Hand-over note after the visit to a chain of drone-flying schools.

They fly and hire out five-inch FPV freestyle quadcopters, and repair them in their own workshops. Crashes are daily business, so repair time costs them more than wear. They want 5,000 aircraft a year, ready to fly. We should aim at a factory cost of €180, not counting their camera and video unit.

What it must do:
- Give 17 N of thrust at each of four rotors for bursts of a few seconds, and carry an action camera and accessories of up to 0.5 kg on standard three-prong fingers with an M5 bolt.
- Weigh no more than 500 g without battery.
- Fit their transport tray, 360 x 300 x 85 mm, with propellers and antennas on.
- Show no propeller in the pilot's picture. The view must tilt by hand anywhere from 15 to 35 degrees up.
- Let a workshop change a broken arm in 15 minutes, without soldering and without taking out the electronics.
- Connect to a laptop by USB-C with nothing removed.
- Be visible from both sides at dusk.

What it must take:
- Their six-cell packs: 25.2 V full, up to 260 g, XT60 connector, straps 20 mm wide and 2 mm thick. Students push the connector home with 50 N, and it must not spark.
- Their camera: 20 mm wide, two M2 threads a side, 6 mm apart, 155 degrees across the diagonal of a 16:9 picture.
- Their video unit: 30.5 x 32.5 x 14.5 mm, M2 threads on a 25.5 mm square, 10 W, with two antennas 58 mm long.
- Their 868 MHz receiver with its T antenna. Leave a covered place for a satellite receiver.

They fly in dry weather at 0 to 40 °C, from dusty grass and gravel.

The designer's answer:

Places are in mm: x to the aircraft's left, y aft, z up from the ground, with the origin midway between the motors.

**What the flying asks**

With a 260 g pack and 0.5 kg on top, the aircraft weighs about 1.2 kg, or 12 N. Four rotors at 17 N give 68 N. At full throttle the payload then presses on its mount with 0.5 × 68 / 1.2 = 28 N. The other load cases are 17 N at the end of each arm, 50 N on the battery plug, and crashes, which nobody can put a figure to. Crashes therefore decide how the aircraft comes apart.

**Keeping propellers out of the picture**

1. *The front motors go wide and the arms run almost sideways.* A square layout with the same 223 mm diagonal puts the motors at ±79. From the lens, the front discs would then begin 57 degrees off straight ahead. A 16:9 picture with a 155 degree diagonal reaches about 68 degrees to each side (77.5 × 0.87), so they would show. With front motors at (±95, -68) the discs begin at about 72 degrees. The rear motors stand at (±82, 68), which leaves 7 mm between front and rear discs.

2. *The camera hangs between two milled 7075 cage sides.* It turns on its upper screws while the lower ones run in arc slots, from 10 to 40 degrees. Silicone cushions squeezed from 2.5 to 2 mm hold the tilt by friction.

**Arms that break alone**

3. *Four separate arms between two plates.* A one-piece frame has fewer screws and is lighter, but one broken arm scraps it and means a full strip-down. Here each arm has two M3 screws in close holes, and an open slot round a stack screw and a dowel. With the two screws out and the stack screws slackened, the arm slides out and the electronics stay.

4. *Arms are 10 x 6 mm.* At the end of the rear arm's narrow part, 92 mm from the motor, 17 N gives 17 × 92 / 59 mm³ = 27 MPa. Thrust alone would allow less; 6 mm instead of 4 gives 2.25 times the bending strength for crashes. Both faces are chamfered alike, so a left arm turned over is a right arm, and the workshop stocks two patterns instead of four.

5. *Plates and arms are routed from 3K twill T700 carbon laminate*, which the parts list carries under the grade phenolic laminate. Sheet needs no tool for each shape, which serves the price. Threads in laminate would strip, so knurled steel nuts are pressed into the middle plate. The four that take the arms' inner screws are sunk, to clear the speed controller's parts, and covered with polyester film.

**Seventeen newtons from a 29 mm motor**

6. *Torque.* A disc of 64.7 mm radius needs 17 N × 23 m/s = 390 W ideally, or about 650 W at 60 % efficiency. At 30,000 rpm that is 0.21 N m. The 22 x 7 mm stator at 1,750 rpm/V gives 0.0055 N m/A, so 0.22 N m at 40 A. Its rated torque is 0.15 N m, so full thrust is for seconds only. There is no gearing.

7. *Shaft of 42CrMo4.* Two 4 x 9 x 4 bearings set its journal. At a yield near 900 MPa the journal bears 5.6 N m, which is about 255 N sideways at the shaft's tip, 22 mm above the upper bearing's centre. Titanium would save about 1.6 g a shaft; the price aim decides for steel.

8. *Bell of 7075 with forked spokes and open windows for cooling air.* Magnets sit in a mild-steel flux ring, 0.2 mm from the stator. If a knock drives the rotor down, the shaft's shoulder lands after 0.15 mm, with the spokes still 0.55 mm over the coils.

**Current, heat and the plug**

9. *The plug stands on a forked floor in a nylon tail mount.* The floor takes the push, about 1.2 MPa on some 40 mm², and the board behind it takes the pull. A soft TPU mount would give way under the student's hand. Transistors on that board switch on slowly, so that the capacitor charges without a spark.

10. *The antennas lean back with the plug.* Upright on the same feet they would reach z 86, over the tray's 85. Leaning at 45 degrees they reach 74.

11. *The video unit sits on the deck over a finned aluminium sink.* If all 10 W cross the 15 x 20 mm gap pad, it warms by 10 × 0.0008 / (6 × 0.0003) = 4.4 K. The fins need moving air.

12. *Speed controller and flight controller are stacked on a 20 mm pattern, on silicone grommets.* Each motor's three 20 AWG leads run in a closed duct on its arm. Two 12 AWG leads pass over the video unit. The camera's cable crosses the stack, and the receiver's lead stays below the front strap's lane.

**Sides that light, open and take a USB plug**

13. *Moulded nylon panels hook in at the tail and snap on the standoffs.* Translucent TPU guides fill their windows and carry the light boards. The left panel has a recessed USB opening. Two lanes under the top plate take the straps.

**Making, at 5,000 a year**

- Plates and arms: drilled and routed.
- Panels, tail mount: PA6, injection moulded. Guards, skid, light guides, bumper, action-camera mount: TPU, moulded. Propellers: PC, moulded. At this volume the tools cost less than printing; walls get draft.
- Bell, motor base: turned, then milled. Shaft: turned, hardened, ground. Flux ring: turned.
- Cage sides, heat sink: milled. Standoffs: cut from bar and tapped. Wire covers: sawn from extruded duct.
- Pad, film, cushions: die-cut.
- Boards: FR4, machine-placed.
- Bought: stators, magnets, bearings, screws, nuts, spacers, plug, capacitor, antennas, receiver.

**Assembly and service**

1. Build and balance the motors.
2. Press the nuts into the middle plate; add film, video unit and sink.
3. Stack bottom plate, dowels, arms and deck; clamp; add standoffs and skid.
4. Fit guards, motors and ducts; solder the leads to the speed controller, then seat the boards.
5. Lower the tail on, with plug and board soldered beforehand; add the cage.
6. Hook in the panels and plug in their lights; close the top; add the camera mount and pad; propellers last.

To change an arm, take off motor, guard and duct with the leads still attached, then draw the two arm screws and slacken the stack screws.

**Check against the brief**

- Thrust, 17 N a rotor: to be tested. The torque margin is about 5 %, and four motors at 40 A draw 160 A through a 60 A plug, so the flight controller holds the mean at 60 A.
- Payload 0.5 kg: to be tested. The mount has the three fingers, with 3.2 mm gaps and 5.2 mm holes for the M5 bolt. It sits at y -73 and moves the centre of mass about 0.5 × 73 / 1.2 = 30 mm forward, if the rest balances midway between the motors. The front pair then carries 72 % and limits balanced thrust to 34 / 0.72 = 47 N, 4 times the weight, not the full 68 N. The schools are to be asked whether that will do; if not, the fingers and the pack must both sit further aft. The mount is to be tested at 28 N.
- Mass: met, 436 g against 500 g.
- Tray: met, 319 x 265 x 74 mm in 360 x 300 x 85 mm.
- No propeller in the picture: to be tested with the lens; about 4 degrees to spare.
- Tilt: range met, 10 to 40 degrees for the 15 to 35 asked; whether the cushions yield to a hand and then hold is to be tested.
- Arm change: no soldering and electronics left in, met; 15 minutes to be tested.
- USB-C: met, with 1 mm round a plug's 12.35 x 6.5 mm grip.
- Given parts: camera and video unit met, with 24 mm between the cage sides for 20 mm, 22.5 mm of height for 14.5 mm, and matching holes. The skid's pocket, 19 x 12 x 4.5 mm, and the hood's covered place, 25 mm wide, await the sizes of the schools' receivers.
- Straps: met, with lanes 21 and 22 mm wide and 2.5 mm high, which leaves 0.5 mm of play over a 2 mm strap. The standoffs are 22.5 mm long for this: 22 mm would leave no play, and the lanes can't go lower, as the rear lamp boards stand only 0.2 mm below the rear lane and the power leads run 0.9 mm below it. Threading is to be tested.
- Lit sides: two lamp boards a side; how well they show at dusk is to be tested.
- Plug: 50 N loads the floor lightly; the whole mount under that push, and freedom from sparks, are to be tested.
- Dust and 0 to 40 °C: to be tested. The bearings are shielded, but the motors are open.
- €180: not costed; a priced parts list is needed before release. Steel shafts, two arm patterns, sheet parts and moulding serve it.

Weak spots, open until the measures named are carried out:
- A new motor does need soldering, under the speed controller. If that takes the workshops too long, its leads need connectors.
- There is no fuse, as on all such aircraft, since one that blew in flight would drop it; pulling the plug is the only isolation. A short circuit after a crash could start a fire, so the manual must tell students to disarm and unplug before anything else, and the workshop to power each repaired aircraft first from a current-limited supply.
- A failed bridge drops the aircraft, so the bridges have 60 V transistors, 18 V over the surge diode's 42 V; 40 V ones would lie 2 V below it. The capacitors must still hold spikes down, which needs testing under switching load. The 60 V transistors may run warmer, which is to be tested at 40 A a motor.
- The rear blades pass the tail by only 3 mm. This is to be tried at full thrust; if they touch, the hood must be narrower.
- The pressed nuts' hold must be tried on the first plates.
- On the ground the video unit has no propeller wash and may run hot. Against burns, the flight controller is still to be set to hold it at low power until the motors are armed; whether the schools' unit obeys, and how hot the fins still get, are to be tested.

design.py (build123d, millimetres) builds the pieces and their assembly, and ends with product, the parts list, where each made piece names the folder of its shop programs. Its other words: bodies: what moves as one, the first standing still; joins: how the copies of a body hold; joints: a tree, each at 0 in the pose drawn; holds_by: the pair that keeps a setting, or hand, or load; stops: copies that meet at the end of a range; cables: drawn only; order: each copy with the way it comes from, and how far; show: about six seconds of the product at work; yearly: how many are made in a year; spec: the ratings, loads, sizes and flows of such a product; turn: leaves its place by turning; drives: what moves each axis; tools: tool points with their payload; balances: it walks, flies, swims or balances. Part 1 of 3:

FILE: design.py
"""5-inch FPV freestyle quadcopter, deadcat layout. The nose points to -y, the aircraft's left side to +x."""
import math
from functools import cache

from build123d import *

# ---------------------------------------------------------------- rotor layout
FRONT_MOTOR, FRONT_SWEEP = (95, -68), -15.5
REAR_MOTOR, REAR_SWEEP = (82, 68), 51
BELL_ANGLE, BLADE_ANGLES = 24, (20.5, 44, 34, 84)  # front left, front right, rear right, rear left

# ---------------------------------------------------------------- decks
PLATE_T, ARM_T, TOP_T, PAD_T, STANDOFF_L = 3, 6, 2, 2, 22.5
BOTTOM_Z = 3
ARM_Z = BOTTOM_Z + PLATE_T
MIDDLE_Z = ARM_Z + ARM_T
DECK_Z = MIDDLE_Z + PLATE_T
TOP_Z = DECK_Z + STANDOFF_L
ROOF_Z = TOP_Z + TOP_T

# ---------------------------------------------------------------- screw places on the left side
M3_CLEAR, M3_CLOSE, M2_CLEAR, PRESS_NUT_HOLE = 3.2, 3.1, 2.2, 4.2
PRESS_NUT_D, PRESS_NUT_H, PRESS_NUT_SHANK = 5.56, 1.5, 1.5  # KF2-M3 broaching nut for laminates 1.53 thick or more
KNURL_D, KNURL_TEETH, KNURL_LEAD_IN, NUT_PILOT_D = 4.68, 20, 0.4, 4  # its straight knurl cuts its own grooves in the hole, which keep it from turning
NUT_POCKET_D, NUT_FLOOR_T = 6, 1.6  # the root screws' nuts are sunk in the deck, clear of the speed controller
SPACER_D, SPACER_L, SOFT_PRESS = 4.5, 3, 0.2  # metal spacers carry the screws' clamp through the soft pieces
STANDOFF_D, STANDOFF_THREAD = 5, 7
FRONT_POST, MIDDLE_POST, REAR_POST = (12.5, -52.5), (12.5, -3), (10, 43)
POSTS = [FRONT_POST, MIDDLE_POST, REAR_POST]
STACK_Y, STACK_PITCH = -28, 20  # 20 x 20 flight stack pattern
FRONT_STACK, REAR_STACK = (STACK_PITCH / 2, STACK_Y - STACK_PITCH / 2), (STACK_PITCH / 2, STACK_Y + STACK_PITCH / 2)
FRONT_ROOT_SCREW, REAR_ROOT_SCREW = (4.5, -45.5), (4.5, -10.5)
ROOT_WASHER_D, ROOT_WASHER_T = 7, 0.5  # keeps each root screw's tip below the deck
CAGE_TOP_SCREW, CAGE_FOOT_SCREW = (14.5, -89), (14.5, -99.5)

# ---------------------------------------------------------------- arms and plates: half outlines, from nose to tail
ARM_W, ARM_CORNER, ARM_CHAMFER, PLATE_CORNER, WINDOW_CORNER = 10, 1.6, 0.5, 1.2, 1
ARM_SLOT_W, ARM_SLOT_L = M3_CLEAR, 12  # open round dowel and stack screw, so that an arm slides out with the stack in place
FRONT_SLOT, REAR_SLOT = 0, 20  # the way in which each arm slides out: behind the panel's skirt, and ahead of the heat sink
DOWEL_D, DOWEL_L, DOWEL_AT, DOWEL_PRESS = 3, 12, 6.5, 0.03  # in each slot, inboard of the stack screw
MOTOR_PCD, MOTOR_RELIEF_D = 16, 7  # 16 x 16 motor pattern: 4 x M3, 16 across the diagonal
ARM_TIP = [(-16, -5), (-11, -7), (-7.5, -10.2), (0, -8.6), (11, -12.3), (15.3, -8), (8.6, 0), (10.4, 7.2), (7.2, 10.4), (0, 8.6), (-7.5, 10.2), (-11, 7), (-16, 5)]
FRONT_NECK, REAR_NECK = 70, 92  # from the motor to where the arm widens
FRONT_ROOT = [(18, -39.5), (15.5, -35), (13, -28.1), (4, -28.1), (0.1, -31), (0.1, -50), (8, -57.5), (14.5, -57.5), (18, -53.6)]
REAR_ROOT = [(17.5, -2), (15, 1.2), (9, 1.2), (0.1, -7), (0.1, -25.5), (3.5, -27.9), (15.5, -27.9), (15.5, -24.5)]
FRONT_LOBE = [(14.5, -57.5), (18, -53.6), (26.5, -54.2), (29.1, -44.6), (18, -39.5), (15.5, -35)]
REAR_LOBE = [(15.5, -24.5), (31, -2.8), (23.3, 3.4), (17.5, -2)]
BOTTOM_OUTLINE = [(17, -104), (17, -85), (13, -80), (13, -60), *FRONT_LOBE, *REAR_LOBE, (15, 1.2)]
BOTTOM_WINDOWS = [[(2, -98), (8, -98), (8, -86), (2, -82)], [(2, -77), (8, -81), (8, -64), (2, -60)]]
WIRE_NOTCH = [(27.3, -54.5), (24.2, -51.3), (25.6, -46.3), (30, -44.8)]  # the front motor leads rise here
DECK_GUSSET = [(19, 3.4), (16, 7)]  # behind the rear arm
LEAD_NOTCH = [(7.5, -53), (9, -57.5)]  # the capacitor's leads rise here
MIDDLE_OUTLINE = [*LEAD_NOTCH, *FRONT_LOBE[:2], *WIRE_NOTCH, *FRONT_LOBE[-2:], *REAR_LOBE[:-1], *DECK_GUSSET, (16, 40), (16.5, 43), (16.5, 46), (13, 48)]
TOP_NOSE = [(4, -88.3), (10.3, -92.8), (16.6, -92.8), (18.4, -91), (17.2, -73.5), (13.3, -68), (13.3, -60), (16.4, -55), (16.4, -50.4)]
TOP_OUTLINE = [*TOP_NOSE, (18.2, -48.6), (18.2, -42.3), (15.5, -39), (15.5, -17), (18.2, -12.5), (17.7, -3), (14.3, 1.5), (14.3, 37.5), (16.5, 42), (16.5, 49), (13.5, 49), (9.7, 46.2)]
PAD_OUTLINE = [(3.3, -39.5), (3.3, -43), (6.3, -45.8), (15.2, -38.5), (15.2, -8.5), (9, -5.5), (9, -0.5), (13.8, 2), (13.8, 37), (6.5, 40), (6.5, 43.5)]
PAD_WINDOWS = [
    [(4.8, -37.5), (4.8, -35), (6.8, -33.8), (8.6, -35.5), (8.6, -38.5)],
    [(2, -16.5), (2, -13.8), (5.5, -12.2), (7.3, -13.5), (7.3, -18.2), (5.5, -18.2)],
    [(2.5, -8.7), (2.5, -1), (6, -2.6), (6, -7)],
    [(1.6, 5.5), (1.6, 12), (6, 16), (8, 16), (8, 13.5), (4.8, 10), (4.8, 5.5)],
    [(1.6, 17.2), (1.6, 23.5), (5.5, 27.3), (8, 27.3), (8, 23.8)],
    [(2, 32.3), (2, 38.3), (4.5, 38.3), (8, 34), (8, 30.4), (4, 30.4)]]
PAD_CENTRE_WINDOW = [(2.5, -32), (4.3, -29.5), (4.3, -23.5), (2.5, -21.3)]
TOP_WINDOWS = [PAD_WINDOWS[1], PAD_WINDOWS[4], PAD_WINDOWS[5]]
PAD_CORNER = 0.5

# ---------------------------------------------------------------- motor 2207; heights from the arm's top face
FOOT_D, FOOT_T, BASE_HUB_D, SEAT_D, TUBE_D = 5.6, 3, 13, 11.6, 10.6
BEARING_D, BEARING_BORE, BEARING_W, BEARING_LAND_D, BEARING_PRESS = 9, 4, 4, 8, 0.006  # 684 bearings
INNER_RING_D, SHIELD_D, SHIELD_SUNK, BALL_D, BALL_PCD, BALL_PLAY = 5.6, (6, 7.8), 0.3, 1.6, 6.6, 0.01
LOWER_BEARING_Z, UPPER_BEARING_Z = 2, 9.5
TUBE_TOP = UPPER_BEARING_Z + BEARING_W
STATOR_D, STATOR_H, STATOR_Z, TEETH, TOOTH_W, YOKE_D, SHOE_T, SLOT_GAP = 22, 7, 6, 12, 1.6, 12.6, 0.6, 1.2
COIL_W, COIL_R, COIL_RISE = 3.3, (6.6, 10), 1.7
AIR_GAP, MAGNET_T, MAGNETS, MAGNET_ARC, MAGNET_H, RETAINER_H = 0.2, 1, 14, 18, 7, 0.5
RING_T, RING_H, RING_Z, BOND, RING_BOND, RING_LEAD_IN = 1, 8, 5.5, 0.04, 0.02, 0.2
PUTTY_W, PUTTY_H, PUTTY_ARC = 0.5, 0.8, 30  # on the magnets, where the balancing machine asks for it
RING_BORE = STATOR_D + 2 * (AIR_GAP + MAGNET_T)
BELL_BORE = RING_BORE + 2 * RING_T
BELL_D, BELL_LIP_D, BELL_RIM_D, BELL_Z, BELL_WAIST_Z, BELL_RIM_Z = 29, 27.4, 27.6, 5, 11, 16.6
BELL_STEP_D, BELL_CEILING_Z, BELL_HUB_D, BELL_CROWN_Z, BELL_TOP_Z, BELL_SEAT_D = 23.6, 15.4, 11, 18.5, 19, 5.5
SPOKE_PAIRS, SPOKE_FORK, SPOKE_W, SPOKE_ROOT_R, BELL_WINDOW_R, BELL_WINDOW_CORNER = 5, 21, 1, 5.6, (6.2, 12.8), 0.8
NICK_W, NICK_R, NICK_DEEP = 1.5, 13.7, 0.7  # at each spoke's end
COLLAR_D, COLLAR_T, JOURNAL_PLAY, SHAFT_PRESS, PROP_SEAT_D, SHAFT_THREAD_Z, SHAFT_TOP_Z = 7, 0.8, 0.005, 0.03, 5, 24.5, 33.5
JOURNAL_D = BEARING_BORE - JOURNAL_PLAY
SHAFT_TAP_D, SHAFT_TAP_L, SHAFT_DRILL_L, WASHER_T = 2.5, 5, 7, 0.5
SHAFT_HOLLOW_D, SHAFT_HOLLOW_L = 2.5, 13
# A knock on the nut lands the shaft's shoulder on a shim on the upper inner ring, while the spokes are still 0.55 over the coils; the O-ring lies round that shoulder
SHOULDER_D, SHOULDER_GAP, JOURNAL_FILLET, SHIM_BORE, SHIM_D, SHIM_T, O_RING_CORD = 5, 0.15, 0.2, 4.3, 7, 0.3, 1
SHIM_TOP, COLLAR_Z = TUBE_TOP + SHIM_T, BELL_CEILING_Z - COLLAR_T
SHOULDER_Z = SHIM_TOP + SHOULDER_GAP

# ---------------------------------------------------------------- propeller 5.1 x 3.5 x 3
HUB_D, HUB_H, HUB_BORE, BLADES, TRAILING_EDGE, BLADE_CAMBER = 12.6, 7, 5.05, 3, 0.3, 0.04
NOSE_RUN, TAIL_RUN = (1.4, 0.35), (1.9, 0.6)  # in thicknesses, and as a share of the chord at most; full between them, so that the blade fills
# radius, trailing edge, leading edge, height of mid chord, blade angle, thickness
BLADE_ROWS = [(4, -3, 3, 3.8, 25, 3.6), (9, -3.6, 4, 4, 26, 3), (14, -5, 5.6, 4.3, 26, 2.4), (20, -6.2, 6.4, 4.4, 24, 1.9), (29, -5.8, 6.7, 4.5, 21, 1.6),
              (38, -5.2, 6.5, 4.6, 18.5, 1.45), (47, -4.6, 6, 4.6, 16.5, 1.35), (55, -4.2, 4.9, 4.6, 15, 1.25), (61, -3.9, 3.2, 4.5, 13, 1.1), (64.6, -3.6, 0.2, 4.3, 12, 0.7)]

# ---------------------------------------------------------------- motor guard and wire cover
GUARD_WALL, GUARD_GRIP, GUARD_BELT_Z, GUARD_SEAT_Z, GUARD_POCKET_D = 1.55, 0.15, 5, ARM_Z - SPACER_L, 6.2
GUARD_SOLE = [(-8, -3), (-7.8, -5.5), (-5.5, -8), (0, -7.2), (7.5, -8.8), (9.8, -6.3), (6.8, 0), (6.6, 4), (3.5, 7.5), (0, 7.8), (-5.5, 8.6), (-7.8, 6), (-8, 3)]
GUARD_LEDGE, GUARD_LEDGE_Z = 1.3, 4.3  # the foot is set back under the belt
GUARD_CORNER = 2
GUARD_RAMP = [(-7.5, 12.1), (-13.8, 5.6), (-7, -0.1)]  # the side walls run out toward the arm
DRAFT = 1
COVER_L, COVER_W, COVER_H, COVER_TOP_W, COVER_SIDE_H, COVER_WALL = 49, 9.4, 4.5, 7, 2.8, 0.8
FRONT_COVER_AT, REAR_COVER_AT = 16.5, 29  # from the motor's axis

# ---------------------------------------------------------------- camera cage: (y, z) outlines
CAGE_X, CAGE_T, CAGE_BAR_T, CAGE_WEB_T, CAGE_CORNER, CAGE_CHAMFER = 12, 5, 3, 2, 1.1, 0.6
CAGE_OUTLINE = [(-114, 10), (-110.3, 3.8), (-104.1, 3.8), (-104.1, 6), (-92.6, 6), (-92.6, 13.5), (-84.4, 30), (-83, 31.5), (-83, TOP_Z), (-92.9, TOP_Z), (-92.9, ROOF_Z),
                (-97.5, ROOF_Z), (-111.3, 14), (-114, 12.8)]
CAGE_RELIEFS, CAGE_RELIEF_D = [(-104.1, 6), (-92.9, TOP_Z)], 1.6
CAGE_RECESS = [(-104, 37), (-97.3, 33), (-85.7, 33), (-97.3, 10.5), (-104, 10.5), (-107.5, 15.2), (-115, 15.2)]
CAGE_DISH, CAGE_DISH_CORNER = [(-97.8, 28.4), (-92.5, 27.6), (-95.3, 16.4), (-103.8, 19)], 2.4  # sunk in the web, round the camera's screws
CAGE_OPENINGS = [[(-97.3, 33), (-85.7, 33), (-89.3, 26), (-93.5, 29.5), (-99.3, 29.5)], [(-107.2, 15.6), (-106.2, 17.4), (-102.5, 17.4), (-98.5, 15.2), (-94.7, 15.5), (-97.3, 10.5), (-104, 10.5)]]
CHIN, CHIN_FLATS = (-109, 10.3), 6.6
BUMPER_BORE = (4.75, 4.98)
CAMERA_PIVOT, CAMERA_SCREW_PITCH, CAMERA_TILT, CAMERA_TILT_MAX = (-96.3, 25.4), 6, 10, 40
CAMERA_W, CAMERA_H, CAMERA_FRONT, CAMERA_BACK, LENS_D, LENS_FRONT, GLASS_D = 20, 19.5, 3, 10, 19.4, 9.5, 12.6
BEZEL_D, HOOD_TAB_W, HOOD_TAB_H = 14.8, 9, 0.4  # the lens hood stands forward above and below
CUSHION_T, CUSHION_W, CUSHION_HOLE = 2.5, 9.2, 3  # squeezed by a fifth between camera and cage

# ---------------------------------------------------------------- side panel: its wall in plan, and (y, z) outlines
PANEL_WALL, GUIDE_WALL = 1.3, 0.9
PANEL_PLAN = [(13.5, -60), (16.5, -55), (16.5, -50.4), (18.2, -48.6), (18.2, -6), (16.7, 3), (16.7, 36), (15, 38.5)]  # 0.8 clear of the speed controller
# raised facets: x of the face, its outline, and the run of each flank for a millimetre of depth
PANEL_FACETS = [
    (16.8, [(-100, 0), (-86, 0), (-85.5, 10.3), (-100, 10.3)], (1, 0.8, 1.2, 1)),
    (15.3, [(-100, 1), (-83.5, 1), (-83.5, 10), (-78.8, 20), (-100, 20)], (1, 0.8, 0.8, 1.3, 1)),
    (16, [(-100, 30.5), (-79, 30.5), (-79, 45), (-100, 45)], (0.8, 4, 1, 1)),
    (15, [(-78, 2), (-67.5, 2), (-67.5, 8.3), (-71, 11.8), (-75.5, 11.8), (-78, 7)], (1, 0.9, 0.9, 0.9, 0.9, 0.9)),
    (19, [(-47.5, 8), (-7.5, 8), (-7.5, 19), (-20.5, 23.4), (-37.5, 23.4), (-47.5, 19.3)], (1, 0.9, 0.8, 0.8, 0.8, 0.9)),
    (19.6, [(-37, 19), (-34, 16.2), (-27, 16.2), (-22.5, 20), (-22.5, 23), (-37, 23)], (1, 0.9, 1, 1, 1, 1)),
    (17.1, [(4, 17), (34, 17), (34, 28.8), (4, 28.8)], (1, 1, 1, 1))]
PANEL_SHOULDER = (14.3, [(9, 36), (35, 36), (35, 50), (9, 50)], (0.85, 0.9, 1, 2))  # sunk under the rear strap
PANEL_BAY = (15.7, [(-35.3, 24), (-20.7, 24), (-20.7, 27), (-17, 30.5), (-17, 50), (-39, 50), (-39, 30.5), (-35.3, 27)], (0.75, 0.75, 1.4, 1.95, 1, 1.4, 1.1, 0.75))  # 1 clear of a USB-C plug's grip, 12.35 x 6.5
PANEL_RELIEF, PANEL_RELIEF_WALL = [(-35.2, 24.1), (-20.8, 24.1), (-20.8, 27.7), (-35.2, 27.7)], 0.7  # thinned from inside, 0.8 clear of the flight controller's tongue
STRAP_Z = TOP_Z - 2.5  # the floor of two lanes under the top plate, each for one of the pack's straps, 20 x 2 at most, with 0.5 of play over it
PANEL_FOOT, PANEL_TOP = ARM_Z + 0.2, TOP_Z - 0.2
PANEL_OUTLINE = [(-92.4, PANEL_FOOT), (-57.7, PANEL_FOOT), (-57.7, DECK_Z), (-50.8, DECK_Z), (-49.8, 18.5), (-38.5, 18.5), (-35.5, DECK_Z), (-22, DECK_Z), (-19, 18.5), (-5.5, 18.5), (-2.5, DECK_Z),
                 (10, DECK_Z), (12, 16.2), (27, 16.2), (29, DECK_Z), (38.3, DECK_Z), (38.3, PANEL_TOP), (29.5, PANEL_TOP), (29.5, 35.2), (26, 35.2), (26, PANEL_TOP), (24.5, PANEL_TOP), (23.5, STRAP_Z),
                 (2.5, STRAP_Z), (1.5, PANEL_TOP), (-13.5, PANEL_TOP), (-16.5, STRAP_Z), (-38.5, STRAP_Z), (-38.5, PANEL_TOP),
                 (-82.8, PANEL_TOP), (-82.8, 31.4), (-84.2, 29.9), (-92.4, 13.4)]
FRONT_LIGHTS = [[(-75.2, 27.8), (-78.4, 22.1), (-75.9, 20.4), (-73.5, 24.2), (-71.5, 24.6), (-69.9, 27.8)],
                [(-86.5, 16.4), (-87.2, 14.3), (-85.5, 12.3), (-82.2, 12.3), (-80.4, 16.4)],
                [(-73.9, 14.8), (-73.9, 13.4), (-69.3, 13.4), (-65.4, 9.3), (-64.4, 10.3), (-68.7, 14.8)],
                [(-62.2, 29.1), (-62.2, 27.4), (-58, 27.4), (-58, 29.1)], [(-62.2, 26), (-62.2, 24.3), (-58, 24.3), (-58, 26)]]
MIDDLE_LIGHTS = [[(-42, 29.4), (-40.4, 26.9), (-42.6, 24.9), (-41, 23.7), (-38.3, 26.6), (-40.4, 29.7)], [(-18.6, 28.1), (-13.8, 23.8), (-12.6, 25.1), (-17.4, 29.4)]]
REAR_LIGHTS = [[(8, 33.8), (9.2, 32.1), (13.5, 32.1), (13.5, 33.5), (10, 33.5), (9, 34.3)], [(26, 33.8), (26.5, 32.3), (30.5, 32.3), (32, 33.8)], [(30.7, 34.8), (33, 34.8), (34.5, 36.2), (32, 36.2)]]
GLOW_SLOT = [(4.5, 29.9), (35, 29.9), (35, 30.9), (4.5, 30.9)]
FRONT_GUIDE = [(-89, 11), (-66, 8), (-60.5, 10), (-60.5, 22), (-57, 23), (-57, 29.7), (-63, 29.7), (-64, 28.6), (-77.8, 28.6), (-80, 22), (-89, 16)]
MIDDLE_GUIDE = [(-43.6, 23), (-37.4, 23), (-37.4, 28), (-34, 31.3), (-22, 31.3), (-19.4, 28.6), (-19.4, 27.8), (-14.2, 23), (-11, 23), (-11, 26), (-18, 33.8), (-38, 33.8), (-43.6, 30)]
REAR_GUIDE = [(3, 29.7), (35.8, 29.7), (35.8, PANEL_TOP), (29.8, PANEL_TOP), (29.8, STRAP_Z - 0.2), (3, STRAP_Z - 0.2)]
VENTS, VENT_PITCH, VENT_Y, VENT_ROWS, VENT_L, VENT_W, VENT_ANGLE, VENT_STUB_L = 7, 2.4, 11.4, (20.5, 25.8), 4.6, 1, -48, 2  # a short slot fills each end of a row
USB_W, USB_H, USB_L, USB_MOUTH_X, USB_PLAY = 8.94, 3.2, 7.3, 15.6, 0.9  # USB Type-C receptacle
FORK_W, FORK_T, FORK_HOLE, FORK_THROAT, FORK_MOUTH, FORK_REACH, FORK_STOP_W, FORK_Z = 7.2, 3, 5.2, 4.5, 5.6, 3, 1, (24, 32)
PANEL_HOOK, PANEL_HOOK_Z = [(14.3, 37.1), (14.3, 38.3), (12.7, 38.3), (12.7, 39.5), (12.3, 39.9), (11.5, 39.9), (11.5, 37.1)], (30.3, 33.3)  # tucks behind the tail's wall
PANEL_PIVOT, PANEL_SWING = (15, 38.4), 7  # hooked in at the tail, the panel swings shut on the standoffs
LIGHT_L, LIGHT_W, LIGHT_T, LIGHT_CORNER, PEG_PITCH, PEG_D, PEG_POST_D = 20, 4.8, 0.8, 0.5, 16, 1.5, 2.6
FRONT_LIGHT_AT, REAR_LIGHT_AT, LIGHT_PAD = (10.3, -68.5, 26.6), (12, 19, 32.4), (4.6, 0.9)

# ---------------------------------------------------------------- action-camera mount (GoPro fingers: 3 thick, gaps 3.2, M5 bolt)
MOUNT_T, MOUNT_TAIL = 2.5, [(14, -48.5), (9.5, -48.5), (6, -54)]
MOUNT_BUSH_D, MOUNT_FLANGE_D, MOUNT_FLANGE_T, MOUNT_SQUEEZE = SPACER_D, 7, 0.5, 0.3  # a flanged bush under each screw squeezes its eye until it stands on the top plate
MOUNT_DECK, MOUNT_DECK_H, MOUNT_DECK_RUN, MOUNT_RAMP_RUN = [(5.4, -84), (7.5, -81.5), (7.5, -60)], 2.3, 1.8, 3.6
MOUNT_SHOULDER, MOUNT_SHOULDER_H = [(8, -79.5), (15, -82.5), (15, -75), (10.5, -68), (10.5, -61)], 1.2
PRONG_AT, PRONG_R, PRONG_SPAN, PRONG_T, PRONG_GAP, PRONG_HOLE, PRONG_FOOT, PRONG_SWING_R = (-73, 47.8), 6.8, 19, 3, 3.2, 5.2, (-82.5, -63.5), 7.6
PRONG_DISH_D, PRONG_DISH, PRONG_NUT_AF, PRONG_NUT_DEEP, PRONG_DRAFT = 10.5, 0.7, 8.2, 2.5, 0.6
GRIP_RIBS, GRIP_PITCH, GRIP_DEEP = 6, 1.6, 0.4  # down the deck's front ramp

# ---------------------------------------------------------------- tail. The plug's frame: x across, y up the tail's back, z out along the plug
PLUG_MOUTH, TAIL_RAKE = (0, 79, 33), 45
PLUG_W, PLUG_H, PLUG_L, PLUG_PIN_PITCH, PLUG_PIN_D, PLUG_PIN_L = 8.1, 15.5, 16, 7.2, 4.3, 4.2  # XT60
# Plug and board are soldered on the bench, and slide as one onto a forked floor: the plug stands on it, which takes the push, and the board behind it takes the pull
PLUG_FLOOR_T, PLUG_FLOOR_SLOT, PLUG_LEAD_IN = 1.6, 5.8, 0.6
SPARK_Z = -PLUG_L - PLUG_FLOOR_T
TAIL_HALF, TAIL_INNER, TAIL_DRAFT, TAIL_FOOT_Z = 15.5, 12.6, 0.6, -42
TAIL_SIDE = [(38.6, 15), (74.5, 15), (76.2, 20), (54, 28), (55, 30.5), (52, TOP_Z), (38.6, TOP_Z)]  # (y, z) of the aircraft
TAIL_CHEEK_HOLE, TAIL_CHEEK_HOLE_D, TAIL_SEAM, TAIL_NICK, TAIL_NICK_Z = (73.8, 18.6), 2, [(53.9, 25.1), (63.6, 14.7)], [(16.5, 43.5), (16.5, 38), (14.3, 38)], 29
HOOD_OUTSIDE, HOOD_INSIDE, HOOD_Z, HOOD_EYE_BACK = [(15.5, 15), (15.5, 22.8), (9.9, 25), (9.5, 25.6)], [(TAIL_INNER, 5), (TAIL_INNER, 21.6), (9, 23.4)], (-20.5, -4), 51
HOOD_FACET = [(13.8, 14.3), (16, 14.3), (16, 21)]  # gives the rear blades 3 mm of room
TAIL_RECESS, TAIL_RECESS_SIZE, TAIL_RECESS_DEEP, TAIL_BEVEL = (50.5, 28.5), (4.4, 5), 0.4, 0.9
HOOD_CORNER, HOOD_END_Y, HOOD_END_T, HOOD_GROOVES = [(14, -9), (18, -3.5), (14, -3.5)], 18.7, 1.5, (2, 6)
TAIL_EYE_W, TAIL_EYE_T, TAIL_EYE_HOLE, TAIL_BAR_HALF, PLUG_PLAY, PILOT_D = 8.8, 3, 5.1, 14.5, 0.1, 1.7
TAIL_BAR = [(-8.4, SPARK_Z), (0.6, SPARK_Z), (0.9, -11), (-9.5, -11), (-9.6, -PLUG_L)]  # ties the walls together round the plug
BAR_CORE, BAR_CORE_DEEP = [(5.8, -0.9), (5.8, -3.4), (10.4, -3.4), (10.4, -7.8), (12.7, -7.8), (12.7, -0.9)], 4.6  # cored round each screw
CRADLE_HALF, CRADLE_END = 4, 9.2  # carries the floor on under the plug's upper pin
BRACKET_SIDE = [(-3.6, -11), (9.2, -11), (9.2, -7), (0.5, -7)]
BRACKET_PLAN = [(9, -4), (9, -1.5), (6.3, 1), (6.3, 9.6)]
ANTENNA_AT, ANTENNA_SPLAY, STEM_D, STEM_L, CAP_D, CAP_L = (6.8, 5, -9), 10, 3.4, 43, 13.4, 13.3
SLEEVE_D, SLEEVE_L, SLEEVE_BORE, ANTENNA_FERRULES, ANTENNA_SUNK = 6.4, 11, 3.3, [(5.7, 15), (4.6, 22)], 1.5
SPARK_W, SPARK_H, BOARD_T, SPARK_SCREW, SPARK_SCREW_HOLE, PLUG_PIN_HOLE = 24, 18, 1.6, (8.5, -5.7), 2.4, PLUG_PIN_D + 0.3
SPARK_PAD, SPARK_PAD_SIZE = (7.6, 5.8), (7.6, 5.4)  # the battery leads lie on the board's back, so that its face stays flat and slides over the bar
SKID_SIDE = [(38.5, 12), (38.5, 1.5), (47.2, 1.5), (47.7, 5.3), (54.5, 5), (57.5, 0), (70.5, 0), (71, 2), (67, 10), (65, 12)]
SKID_PLAN = [(11, 38.5), (14.3, 42), (14.3, 72)]
SKID_SEAT_Z, SKID_POCKET, SKID_POCKET_AT, SKID_SCOOP = MIDDLE_Z - SPACER_L, (19, 12, 4.5), 55.2, [(51, 12.1), (53, 7.5), (62, 7.5), (63.5, 12.1)]
SKID_CORE, SKID_CORE_DEEP = (9.6, 5), 8.5
DIPOLE_AT, DIPOLE_D, DIPOLE_L, DIPOLE_HUB_D, DIPOLE_HUB_L, DIPOLE_BORE, DIPOLE_THROAT = (0, 63.5, 3.6), 1.5, 78, 4.4, 37, 4.1, 3.5
RECEIVER = (18, 11, 3)

# ---------------------------------------------------------------- stack and video unit
ESC_T, BOARD_CORNER, GROMMET_HOLE = 2, 1, 4
ESC_NOSE, FC_NOSE, FC_NOTCH = -30, -20, 15.25
ESC_OUTLINE = [(8.5, ESC_NOSE), (8.5, -21), (16, -21), (16, 21), (7.7, 21), (7.7, 27.2)]  # tongues for the capacitor and the battery leads
FC_OUTLINE = [(13.2, FC_NOSE), (13.2, 20), (6, 20), (6, FC_NOTCH)]  # notched for the video plug
FC_TONGUE = [(13.2, -6.2), (14.2, -5.2), (14.2, 5.2), (13.2, 6.2)]  # carries the USB socket out to the panel's face
FILM_OUTLINE, FILM_T = [(8.5, -52), (8.5, -42), (6.5, -41), (6.5, -15), (8.5, -14), (8.5, 0)], 0.3  # insulates the deck under the speed controller
GROMMET_D, GROMMET_UNDER, GROMMET_OVER, GROMMET_SQUEEZE = 6, 2.9, 1.2, 0.3  # heights as fitted; the free grommet is that squeeze taller
GROMMET_H = GROMMET_UNDER + BOARD_T + GROMMET_OVER
SUNK_NUT_Z = MIDDLE_Z + NUT_FLOOR_T
FILM_Z = SUNK_NUT_Z + PRESS_NUT_H  # level with the sunk nuts' tops, on 0.1 of adhesive
STACK_Z = DECK_Z + PRESS_NUT_H
ESC_Z = STACK_Z + GROMMET_UNDER + (BOARD_T - ESC_T) / 2
FC_Z = STACK_Z + GROMMET_H + GROMMET_UNDER
USB_Z = FC_Z + BOARD_T + USB_H / 2
MOTOR_PAD_X, MOTOR_PAD_Y, BATTERY_PAD, POWER_HOLE = 14.3, (10.5, 14, 17.5), (4.4, 24), 2.8
SOCKET_IN, SOCKET_MOUTH, SOCKET_RISE, SOCKET_PITCH, UPRIGHT_PLUG_H = 3.3, 0.7, 1.5, 1, 6.3  # JST SH sockets
LAMP_SOCKET = (9.7, 16.9)  # upright, outside the strap's lane; pin 1 is to the right on the rear pair, to the left on the front pair
RECEIVER_SOCKET = (-2.7, 5.3)  # lying, so that its lead stays low under that lane; the mouth ahead, pin 1 to the right
CAPACITOR_D, CAPACITOR_L, CAPACITOR_PITCH, CAPACITOR_END_Y, CAPACITOR_PAD = 12.5, 25, 5, -59, (7, -26)
VIDEO_W, VIDEO_L, VIDEO_H, VIDEO_Y, VIDEO_PITCH = 30.5, 32.5, 14.5, 20.5, 25.5  # 25.5 x 25.5 pattern
SINK_W, SINK_T, SINK_BOSS, SINK_PLAY = 31, 2, (15, 20), 0.3
SINK_FINS, SINK_FIN_T, SINK_FIN_H, SINK_SLOT = 9, 1.2, 6.5, 2.5  # the fins run across, open to the air at both sides
SINK_LANES, SINK_LANE_PITCH = 3, 8.5  # slots that let the air through fore and aft
SINK_LAND = (SINK_LANE_PITCH, 2.5 * (SINK_FIN_T + SINK_SLOT))  # no fins beyond this corner, at the screws
SINK_BOSS_H, GAP_PAD_T = 2.2, 1  # the pad is squeezed by a fifth


# ================================================================ helpers
def both(*points):
    """Each place on the left side, and its twin on the right."""
    return [(side * x, *rest) for x, *rest in points for side in (1, -1)]


def whole(half):
    """A symmetric outline from its left half."""
    return [*half, *((-x, y) for x, y in reversed(half))]


def twins(outlines):
    return [[(side * x, y) for x, y in points] for points in outlines for side in (1, -1)]


def anticlockwise(points):
    return points if sum(a[0] * b[1] - b[0] * a[1] for a, b in zip(points, points[1:] + points[:1])) > 0 else points[::-1]


def shape(points, corner=0, on=Plane.XY):
    """A polygon on a plane, with its corners rounded."""
    with BuildSketch(on) as sketch:
        Polygon(*anticlockwise(points), align=None)
        if corner:
            fillet(sketch.vertices(), corner)
    return sketch.sketch


def grown(points, by):
    """An anticlockwise outline with each side moved outward; by is one distance, or one for each side."""
    lines = []
    for k, (a, b) in enumerate(zip(points, points[1:] + points[:1])):
        nx, ny = (b[1] - a[1]) / math.dist(a, b), (a[0] - b[0]) / math.dist(a, b)
        lines.append((nx, ny, nx * a[0] + ny * a[1] + (by[k] if isinstance(by, (list, tuple)) else by)))
    return [((c * e - f * b) / (a * e - b * d), (a * f - d * c) / (a * e - b * d)) for (a, b, c), (d, e, f) in zip(lines[-1:] + lines, lines)]


def polar(radius, angle):
    return radius * math.cos(math.radians(angle)), radius * math.sin(math.radians(angle))


def lean(height, draft=DRAFT):
    """How far a drafted wall leans over that height."""
    return height * math.tan(math.radians(draft))


def side_plane(x):
    return Plane.YZ.offset(x)


def wedge(x, half, z, draft):
    """A slab about x, of that half width at height z, that widens upward by the draft."""
    with BuildPart() as slab:
        extrude(shape([(x + side * (half + lean(way * 70, draft)), z + way * 70) for side, way in ((1, -1), (1, 1), (-1, 1), (-1, -1))], on=Plane.XZ), 120, both=True)
    return slab.part


def mirrored(part, about=Plane.YZ):
    with BuildPart() as twin:
        add(part)
        mirror(about=about, mode=Mode.REPLACE)
    return twin.part


def turned(profile):
    """A body of revolution about z from its (radius, z) outline."""
    with BuildPart() as body:
        revolve(shape(profile, on=Plane.XZ), Axis.Z)
    return body.part


MOTOR_HOLES = [polar(MOTOR_PCD / 2, 45 + 90 * k) for k in range(4)]
VIDEO_HOLES = both((VIDEO_PITCH / 2, -VIDEO_PITCH / 2), (VIDEO_PITCH / 2, VIDEO_PITCH / 2))
STACK_HOLES = both((STACK_PITCH / 2, -STACK_PITCH / 2), (STACK_PITCH / 2, STACK_PITCH / 2))
STACK_NUTS, ROOT_NUTS = both(FRONT_STACK, REAR_STACK), both(FRONT_ROOT_SCREW, REAR_ROOT_SCREW)
DOWELS = both(*(tuple(a - b for a, b in zip(screw, polar(DOWEL_AT, slot))) for screw, slot in ((FRONT_STACK, FRONT_SLOT), (REAR_STACK, REAR_SLOT))))
PLUG_PINS = [(0, way * PLUG_PIN_PITCH / 2) for way in (-1, 1)]  # plus, minus
PLUG_FRAME = Location(PLUG_MOUTH, (TAIL_RAKE - 90, 0, 0)) * Rot(0, 0, 180)


def sleeve_frame(side):
    return Location((side * ANTENNA_AT[0], *ANTENNA_AT[1:]), (0, side * ANTENNA_SPLAY, 0))


def antenna_frame(side):
    return PLUG_FRAME * sleeve_frame(-side)


def raked(*points):
    """(y, z) places of the aircraft as seen in the plug's frame."""
    return [tuple((PLUG_FRAME.inverse() * Pos(0, y, z)).position)[1:] for y, z in points]


# ================================================================ frame
def plate(outline, thickness, windows, holes):
    with BuildPart() as sheet:
        with BuildSketch():
            add(shape(outline, PLATE_CORNER))
            add([shape(window, WINDOW_CORNER) for window in windows], mode=Mode.SUBTRACT)
            for diameter, places in holes.items():
                with Locations(*places):
                    Circle(diameter / 2, mode=Mode.SUBTRACT)
        extrude(amount=thickness)
    return sheet.part


BOTTOM_HOLES = {M3_CLOSE: STACK_NUTS + ROOT_NUTS + both(FRONT_POST, MIDDLE_POST), M3_CLEAR: both(CAGE_FOOT_SCREW), DOWEL_D - DOWEL_PRESS: DOWELS}
MIDDLE_HOLES = {M3_CLOSE: both(*POSTS) + DOWELS, PRESS_NUT_HOLE: STACK_NUTS + ROOT_NUTS, M2_CLEAR: [(x, y + VIDEO_Y) for x, y in VIDEO_HOLES]}
TOP_HOLES = {M3_CLEAR: both(*POSTS, CAGE_TOP_SCREW)}
SINK_WINDOW = whole([(SINK_BOSS[0] / 2 + SINK_PLAY, VIDEO_Y + way * (SINK_BOSS[1] / 2 + SINK_PLAY)) for way in (-1, 1)])


def make_bottom_plate():
    return plate(whole(BOTTOM_OUTLINE), PLATE_T, twins(BOTTOM_WINDOWS), BOTTOM_HOLES)


def make_middle_plate():
    with BuildPart() as deck:
        add(plate(whole(MIDDLE_OUTLINE), PLATE_T, [SINK_WINDOW], MIDDLE_HOLES))
        with Locations(*((x, y, PLATE_T) for x, y in ROOT_NUTS)):
            Hole(NUT_POCKET_D / 2, PLATE_T - NUT_FLOOR_T)
    return deck.part


def make_insulating_film():
    with BuildPart() as film:
        extrude(shape(whole(FILM_OUTLINE), PAD_CORNER), FILM_T)
    return film.part


def make_top_plate():
    return plate(whole(TOP_OUTLINE), TOP_T, twins(TOP_WINDOWS) + [whole(PAD_CENTRE_WINDOW)], TOP_HOLES)


def make_battery_pad():
    with BuildPart() as pad:
        with BuildSketch():
            add(shape(whole(PAD_OUTLINE), PAD_CORNER))
            add([shape(window, PAD_CORNER) for window in twins(PAD_WINDOWS) + [whole(PAD_CENTRE_WINDOW)]], mode=Mode.SUBTRACT)
        extrude(amount=PAD_T)
    return pad.part


def on_arm(points, motor, sweep):
    """Places of the frame as seen from an arm: from its motor, x outward."""
    return [tuple(Vector(x - motor[0], y - motor[1]).rotate(Axis.Z, -sweep))[:2] for x, y in points]


def arm_tip(hand):
    """The motor pad, anticlockwise; its horn points to -y for hand 1."""
    return [(x, hand * y) for x, y in ARM_TIP[::hand]]


FRONT_ARM_HOLES = on_arm([FRONT_STACK, FRONT_POST, FRONT_ROOT_SCREW], FRONT_MOTOR, FRONT_SWEEP)
REAR_ARM_HOLES = on_arm([REAR_STACK, MIDDLE_POST, REAR_ROOT_SCREW], REAR_MOTOR, REAR_SWEEP)
FRONT_ARM_OUTLINE = [*arm_tip(1), (-FRONT_NECK, ARM_W / 2), *on_arm(FRONT_ROOT, FRONT_MOTOR, FRONT_SWEEP), (-FRONT_NECK, -ARM_W / 2)]
REAR_ARM_OUTLINE = [*arm_tip(-1), (-REAR_NECK, ARM_W / 2), *on_arm(REAR_ROOT, REAR_MOTOR, REAR_SWEEP), (-REAR_NECK, -ARM_W / 2)]


def arm(outline, holes, slot):
    """Chamfered on both faces, so that the right arm is the left one turned over."""
    with BuildPart() as body:
        extrude(shape(outline, ARM_CORNER), ARM_T)
        chamfer(body.edges().group_by(Axis.Z)[0] + body.edges().group_by(Axis.Z)[-1], ARM_CHAMFER)
        with Locations(*holes[1:]):
            Hole(M3_CLOSE / 2)
        with Locations(*MOTOR_HOLES, holes[0]):
            Hole(M3_CLEAR / 2)
        Hole(MOTOR_RELIEF_D / 2)
        with Locations(Location(holes[0], slot)):
            Box(ARM_SLOT_L, ARM_SLOT_W, ARM_T, align=(Align.MAX, Align.CENTER, Align.MIN), mode=Mode.SUBTRACT)
    return body.part


def make_front_arm():
    return arm(FRONT_ARM_OUTLINE, FRONT_ARM_HOLES, FRONT_SLOT - FRONT_SWEEP)


def make_rear_arm():
    return arm(REAR_ARM_OUTLINE, REAR_ARM_HOLES, REAR_SLOT - REAR_SWEEP)


def standoff(length):
    with BuildPart() as post:
        Cylinder(STANDOFF_D / 2, length, align=(Align.CENTER, Align.CENTER, Align.MIN))
        chamfer(post.edges().filter_by(GeomType.CIRCLE), 0.3)
        for start, way in ((0, 1), (length, -1)):
            with BuildSketch(Plane.XY.offset(start)):
                Circle(1.5)
            extrude(amount=way * STANDOFF_THREAD, mode=Mode.SUBTRACT)
        Hole(1.25)
    return post.part


def make_standoff():
    return standoff(STANDOFF_L)


def make_chin_standoff():
    return standoff(2 * CAGE_X)


def bumper_bore():
    """Tight on the standoff, most in the middle; drafted toward both ends."""
    middle, end = (bore / 2 for bore in BUMPER_BORE)
    return turned([(0, 0), (end, 0), (middle, CAGE_X), (end, 2 * CAGE_X), (0, 2 * CAGE_X)])


def make_chin_bumper():
    with BuildPart() as bumper:
        with BuildSketch():
            RegularPolygon(CHIN_FLATS / 2, 6, major_radius=False)
        extrude(amount=2 * CAGE_X)
        add(bumper_bore(), mode=Mode.SUBTRACT)
    return bumper.part


def tilt_screw(tilt):
    """Where the camera's lower screw stands at that tilt."""
    dy, dz = polar(CAMERA_SCREW_PITCH, -90 - tilt)
    return CAMERA_PIVOT[0] + dy, CAMERA_PIVOT[1] + dz


@cache
def make_left_cage_side():
    inner, outer = side_plane(CAGE_X), side_plane(CAGE_X + CAGE_T)
    with BuildPart() as cage:
        extrude(shape(CAGE_OUTLINE, on=inner), CAGE_T)
        chamfer(cage.edges().group_by(Axis.X)[0] + cage.edges().group_by(Axis.X)[-1], CAGE_CHAMFER)
        extrude(shape(CAGE_RECESS, CAGE_CORNER, outer), CAGE_BAR_T - CAGE_T, mode=Mode.SUBTRACT)
        extrude(shape(CAGE_DISH, CAGE_DISH_CORNER, outer), CAGE_WEB_T - CAGE_T, mode=Mode.SUBTRACT)
        for opening in CAGE_OPENINGS:
            extrude(shape(opening, CAGE_CORNER, inner), CAGE_T, mode=Mode.SUBTRACT)
        with BuildSketch(inner):
            with BuildLine():
                swing = ThreePointArc(*(tilt_screw(t) for t in (CAMERA_TILT, (CAMERA_TILT + CAMERA_TILT_MAX) / 2, CAMERA_TILT_MAX)))
            SlotArc(swing, M2_CLEAR)
            for diameter, places in ((M2_CLEAR, [CAMERA_PIVOT]), (M3_CLEAR, [CHIN]), (CAGE_RELIEF_D, CAGE_RELIEFS)):
                with Locations(*places):
                    Circle(diameter / 2)
        extrude(amount=CAGE_T, mode=Mode.SUBTRACT)
        with Locations((*CAGE_TOP_SCREW, TOP_Z - 2.5), (*CAGE_FOOT_SCREW, ARM_Z + 2.5)):
            Cylinder(1.5, 5, mode=Mode.SUBTRACT)
    return cage.part


def make_right_cage_side():
    return mirrored(make_left_cage_side())


def make_camera_cushion():
    with BuildPart() as cushion:
        with BuildSketch():
            SlotCenterToCenter(CAMERA_SCREW_PITCH, CUSHION_W)
            with GridLocations(CAMERA_SCREW_PITCH, 0, 2, 1):
                Circle(CUSHION_HOLE / 2, mode=Mode.SUBTRACT)
        extrude(amount=CUSHION_T)
    return cushion.part

def make_heat_sink():
    with BuildPart() as sink:
        with BuildSketch():
            RectangleRounded(SINK_W, SINK_W, 2.5)
        extrude(amount=-SINK_T)
        with BuildSketch():
            RectangleRounded(*SINK_BOSS, 1.5)
        extrude(amount=SINK_BOSS_H)
        with BuildSketch(Plane.XY.offset(-SINK_T)):
            with GridLocations(0, SINK_FIN_T + SINK_SLOT, 1, SINK_FINS):
                Rectangle(SINK_W, SINK_FIN_T)
            with GridLocations(SINK_LANE_PITCH, 0, SINK_LANES, 1):
                Rectangle(SINK_SLOT, SINK_W, mode=Mode.SUBTRACT)
            with GridLocations(*(2 * corner + SINK_W for corner in SINK_LAND), 2, 2):
                Rectangle(SINK_W, SINK_W, mode=Mode.SUBTRACT)
        extrude(amount=-SINK_FIN_H)
        with Locations(*VIDEO_HOLES):
            Hole(M2_CLEAR / 2)
    return sink.part


# ================================================================ panels and light guides
def facet(x, outline, runs, to_x):
    depth = abs(to_x - x)
    with BuildPart() as body:
        loft([shape(outline, on=side_plane(x)), shape(grown(outline, [run * depth for run in runs]), on=side_plane(to_x))], ruled=True)
    return body.part


@cache
def skin(inset=0):
    """All that lies inboard of the left panel's outer face, or of a face that far behind it."""
    ends = [(PANEL_PLAN[-1][0], 70), (-30, 70), (-30, -120), (PANEL_PLAN[0][0], -120)]
    with BuildPart() as body:
        extrude(shape([(x - inset, y) for x, y in PANEL_PLAN + ends], on=Plane.XY.offset(-20)), 90)
        for x, outline, runs in PANEL_FACETS:
            add(facet(x - inset, outline, runs, 13 - inset))
        for (x, outline, runs), to_x in ((PANEL_SHOULDER, 17), (PANEL_BAY, 20)):
            add(facet(x - inset, outline, runs, to_x - inset), mode=Mode.SUBTRACT)
    return body.part


def through_wall(outlines):
    with BuildPart() as prisms:
        for outline in outlines:
            extrude(shape(outline, on=Plane.YZ), 25)
    return prisms.part


def panel_forks():
    """Drafted forks that stand off the wall and snap sideways on the standoffs."""
    tip, root, throat = -FORK_REACH, 6, -math.sqrt(FORK_HOLE ** 2 - FORK_THROAT ** 2) / 2
    prong = [(root, FORK_W / 2 + lean(10)), (throat, FORK_W / 2), (tip, FORK_MOUTH / 2 + 0.7), (tip, FORK_MOUTH / 2), (throat - 0.2, FORK_THROAT / 2), (0, FORK_THROAT / 2 - lean(2))]
    with BuildPart() as fork:
        extrude(shape(prong + [(x, -y) for x, y in prong[::-1]]), FORK_T, both=True)
        extrude(shape([(tip, lean(10) - FORK_T / 2), (root, -FORK_T / 2), (root, FORK_T / 2), (tip, FORK_T / 2 - lean(10))], on=Plane.XZ), FORK_W, both=True, mode=Mode.INTERSECT)
    with BuildPart() as forks:
        with Locations(*((*post, z) for post in (FRONT_POST, MIDDLE_POST) for z in FORK_Z)):
            add(fork.part)
        add(skin(PANEL_WALL), mode=Mode.INTERSECT)
    return forks.part


def fork_room(post):
    """Between a fork's prongs: the standoff, and a slit on each side of its stop, so that the prongs bend from the wall."""
    with BuildPart() as room:
        with BuildSketch(Plane.XY.offset(min(FORK_Z) - FORK_T / 2)):
            with Locations(post):
                Rectangle(FORK_HOLE, FORK_HOLE, align=(Align.MIN, Align.CENTER))
                Rectangle(FORK_HOLE, FORK_STOP_W, align=(Align.MIN, Align.CENTER), mode=Mode.SUBTRACT)
                Circle(FORK_HOLE / 2)
        extrude(amount=2 * STANDOFF_L)
        add(skin(PANEL_WALL), mode=Mode.INTERSECT)
    return room.part


@cache
def panel():
    with BuildPart() as wall:
        extrude(shape(PANEL_OUTLINE, on=Plane.YZ), 25)
        add(skin(), mode=Mode.INTERSECT)
        add(skin(PANEL_WALL), mode=Mode.SUBTRACT)
        add(through_wall(FRONT_LIGHTS + MIDDLE_LIGHTS + REAR_LIGHTS + [GLOW_SLOT]), mode=Mode.SUBTRACT)
        with BuildSketch(Plane.YZ):
            with Locations(*((VENT_Y + k * VENT_PITCH, z) for k in range(VENTS) for z in VENT_ROWS)):
                SlotOverall(VENT_L, VENT_W, rotation=VENT_ANGLE)
            dy, dz = polar((VENT_L - VENT_STUB_L) / 2, VENT_ANGLE)
            with Locations(*((VENT_Y + k * VENT_PITCH + way * dy, z + way * dz) for k, way in ((-1, 1), (VENTS, -1)) for z in VENT_ROWS)):
                SlotOverall(VENT_STUB_L, VENT_W, rotation=VENT_ANGLE)
        extrude(amount=25, mode=Mode.SUBTRACT)
        add(panel_forks())
        add([fork_room(FRONT_POST), fork_room(MIDDLE_POST)], mode=Mode.SUBTRACT)
        extrude(shape(PANEL_HOOK, on=Plane.XY.offset(PANEL_HOOK_Z[0])), PANEL_HOOK_Z[1] - PANEL_HOOK_Z[0])
    return wall.part


def make_left_panel():
    with BuildPart() as wall:
        add(panel())
        extrude(shape(PANEL_RELIEF, 0.5, Plane.YZ), PANEL_BAY[0] - PANEL_RELIEF_WALL, mode=Mode.SUBTRACT)
        with BuildSketch(Plane.YZ):
            with Locations((STACK_Y, USB_Z)):
                RectangleRounded(USB_W + 2 * USB_PLAY, USB_H + 2 * USB_PLAY, 1.9)
        extrude(amount=25, mode=Mode.SUBTRACT)
    return wall.part


def make_right_panel():
    return mirrored(panel())


@cache
def light_guide(name):
    """A translucent liner behind the panel, whose pads fill the windows; two pegs carry a light board."""
    outline, lights, board = {"front": (FRONT_GUIDE, FRONT_LIGHTS, FRONT_LIGHT_AT), "middle": (MIDDLE_GUIDE, MIDDLE_LIGHTS, None), "rear": (REAR_GUIDE, REAR_LIGHTS, REAR_LIGHT_AT)}[name]
    with BuildPart() as guide:
        extrude(shape(outline, on=Plane.YZ), 25)
        add(skin(PANEL_WALL), mode=Mode.INTERSECT)
        with BuildPart() as pads:
            add(through_wall([grown(anticlockwise(light), SOFT_PRESS / 2) for light in lights]))
            add(skin(), mode=Mode.INTERSECT)
        add(skin(PANEL_WALL + GUIDE_WALL), mode=Mode.SUBTRACT)
        if board:
            with BuildPart() as pegs:
                with Locations(side_plane(board[0])), Locations(board[1:]), GridLocations(PEG_PITCH, 0, 2, 1):
                    Cone(PEG_POST_D / 2, PEG_POST_D / 2 + lean(6), 6, align=(Align.CENTER, Align.CENTER, Align.MIN))
                    Cylinder((PEG_D + SOFT_PRESS) / 2, LIGHT_T + 0.5, align=(Align.CENTER, Align.CENTER, Align.MAX))
                add(skin(PANEL_WALL + GUIDE_WALL / 2), mode=Mode.INTERSECT)
    return guide.part


def make_left_front_guide():
    return light_guide("front")


def make_left_middle_guide():
    return light_guide("middle")


def make_left_rear_guide():
    return light_guide("rear")


def make_right_front_guide():
    return mirrored(light_guide("front"))


def make_right_middle_guide():
    return mirrored(light_guide("middle"))


def make_right_rear_guide():
    return mirrored(light_guide("rear"))


# ================================================================ mounts, guards, covers
def make_camera_mount():
    y, z = PRONG_AT[0], PRONG_AT[1] - ROOF_Z
    with BuildPart() as mount:
        extrude(shape(whole(TOP_NOSE + MOUNT_TAIL), PLATE_CORNER), MOUNT_T)
        chamfer(mount.edges().group_by(Axis.Z)[-1], 0.4)
        for step, height, runs in ((whole(MOUNT_DECK), MOUNT_DECK_H, 5 * [MOUNT_DECK_RUN] + [MOUNT_RAMP_RUN]), (whole(MOUNT_SHOULDER), MOUNT_SHOULDER_H, MOUNT_DECK_RUN * MOUNT_SHOULDER_H / MOUNT_DECK_H)):
            loft([shape(grown(step, runs), on=Plane.XY.offset(MOUNT_T)), shape(step, on=Plane.XY.offset(MOUNT_T + height))], ruled=True)
        with BuildPart():
            with BuildSketch(Plane.YZ):
                with Locations((y, z)):
                    Circle(PRONG_R)
                flank = polar(PRONG_R, 20)
                Polygon((PRONG_FOOT[0], MOUNT_T), (PRONG_FOOT[1], MOUNT_T), (y + flank[0], z + flank[1]), (y - flank[0], z + flank[1]), align=None)
            extrude(amount=PRONG_SPAN, both=True)
            add(wedge(0, PRONG_SPAN / 2, z, -PRONG_DRAFT), mode=Mode.INTERSECT)
        for side in (1, -1):
            with BuildPart(mode=Mode.SUBTRACT):
                with BuildSketch(Plane.YZ):
                    with Locations((y, z)):
                        Circle(PRONG_SWING_R)
                    with Locations((y, MOUNT_T + MOUNT_DECK_H)):
                        Rectangle(30, 20, align=(Align.CENTER, Align.MIN))
                extrude(amount=PRONG_SPAN, both=True)
                add(wedge(side * (PRONG_T + PRONG_GAP) / 2, PRONG_GAP / 2, z, PRONG_DRAFT), mode=Mode.INTERSECT)
        for start, way in ((PRONG_SPAN / 2 - PRONG_DISH, 1), (-PRONG_SPAN / 2 + PRONG_DISH, -1)):  # the dishes run out through the deck, for the bolt's head and its nut
            with BuildSketch(side_plane(start)):
                with Locations((y, z)):
                    Circle(PRONG_DISH_D / 2)
            extrude(amount=way * PRONG_SPAN, mode=Mode.SUBTRACT)
        with Locations(side_plane(PRONG_SPAN / 2)), Locations((y, z)):
            Hole(PRONG_HOLE / 2)
        with BuildSketch(side_plane(-PRONG_SPAN / 2)):
            with Locations((y, z)):
                RegularPolygon(PRONG_NUT_AF / 2, 6, major_radius=False)  # takes an M5 nut
        extrude(amount=PRONG_NUT_DEEP, both=True, mode=Mode.SUBTRACT)
        brow, foot, top = MOUNT_DECK[0][1], MOUNT_DECK[0][1] - MOUNT_RAMP_RUN * (1 - GRIP_DEEP / MOUNT_DECK_H), MOUNT_T + MOUNT_DECK_H
        groove = [(foot - 1, MOUNT_T + 0.1), (foot, MOUNT_T + 0.1), (brow, top - GRIP_DEEP), (brow + 1, top - GRIP_DEEP), (brow + 1.5, top + 0.1), (foot - 1, top + 0.1)]
        for k in range(GRIP_RIBS):
            extrude(shape(groove, on=side_plane((k - (GRIP_RIBS - 1) / 2) * GRIP_PITCH)), GRIP_PITCH / 4, both=True, mode=Mode.SUBTRACT)
        with Locations(*((x, y, MOUNT_T - MOUNT_FLANGE_T + MOUNT_SQUEEZE) for x, y in both(CAGE_TOP_SCREW, FRONT_POST))):
            Cylinder(MOUNT_FLANGE_D / 2 + 0.1, 5, align=(Align.CENTER, Align.CENTER, Align.MIN), mode=Mode.SUBTRACT)
            Hole((MOUNT_BUSH_D - SOFT_PRESS) / 2)
    return mount.part


def eye_section(z):
    """The corners of a standoff's eye at which the mould parts: rear foot, top and foot of the hole, front top."""
    y, eye, hole = REAR_POST[1], TAIL_EYE_W / 2, TAIL_EYE_HOLE / 2
    return raked((y + eye, z), (y + hole, z + TAIL_EYE_T), (y - hole, z), (y - eye, z + TAIL_EYE_T))


TAIL_PARTING = [(-30, -PLUG_L), (TAIL_BAR[1][0], -PLUG_L), TAIL_BAR[2], BRACKET_SIDE[1], *eye_section(DECK_Z), (HOOD_END_Y, HOOD_Z[1] - HOOD_END_T)]


def tail_room():
    """Between the tail's walls, drafted toward the deck."""
    return wedge(0, TAIL_INNER, HOOD_Z[1], -TAIL_DRAFT)


def upper_tail_room():
    """Over the bracket and the lower eyes the walls are drafted the other way."""
    with BuildPart() as room:
        extrude(shape([*TAIL_PARTING, (HOOD_END_Y + 0.5, 30), (-30, 30)], on=Plane.YZ), 20, both=True)
        add(wedge(0, TAIL_INNER + lean(HOOD_Z[1] - TAIL_FOOT_Z, TAIL_DRAFT), TAIL_FOOT_Z, TAIL_DRAFT), mode=Mode.INTERSECT)
    return room.part


def hood_room():
    with BuildPart() as room:
        inside, depth = whole(HOOD_INSIDE), HOOD_Z[1] - TAIL_FOOT_Z
        loft([shape(grown(inside, lean(depth, TAIL_DRAFT)), on=Plane.XY.offset(TAIL_FOOT_Z)), shape(inside, on=Plane.XY.offset(HOOD_Z[1]))], ruled=True)
    return room.part


def tail_eyes(z, back):
    """Two square eyes that slide over the rear standoffs."""
    x, y = (v - TAIL_EYE_W / 2 for v in REAR_POST)
    with BuildPart() as eyes:
        with BuildSketch(Plane.XY.offset(z)):
            add([shape(eye) for eye in twins([[(x, y), (TAIL_BAR_HALF, y), (TAIL_BAR_HALF, back), (x, back)]])])
            with Locations(*both(REAR_POST)):
                Rectangle(TAIL_EYE_HOLE, TAIL_EYE_HOLE, mode=Mode.SUBTRACT)
        extrude(amount=TAIL_EYE_T)
    return eyes.part


def plug_pocket():
    """Open toward the tail's underside, with a flared mouth."""
    x, y, mouth = PLUG_W / 2 + PLUG_PLAY, PLUG_H / 2 + PLUG_PLAY, TAIL_BAR[-1][1]
    outline = whole([(x + PLUG_LEAD_IN, mouth - 2), (x + PLUG_LEAD_IN, mouth - 0.3), (x, -y), (x, y)])
    with BuildPart() as pocket:
        loft([shape(outline, on=Plane.XY.offset(-PLUG_L)), shape(grown(outline, lean(PLUG_L, TAIL_DRAFT)))], ruled=True)
    return pocket.part
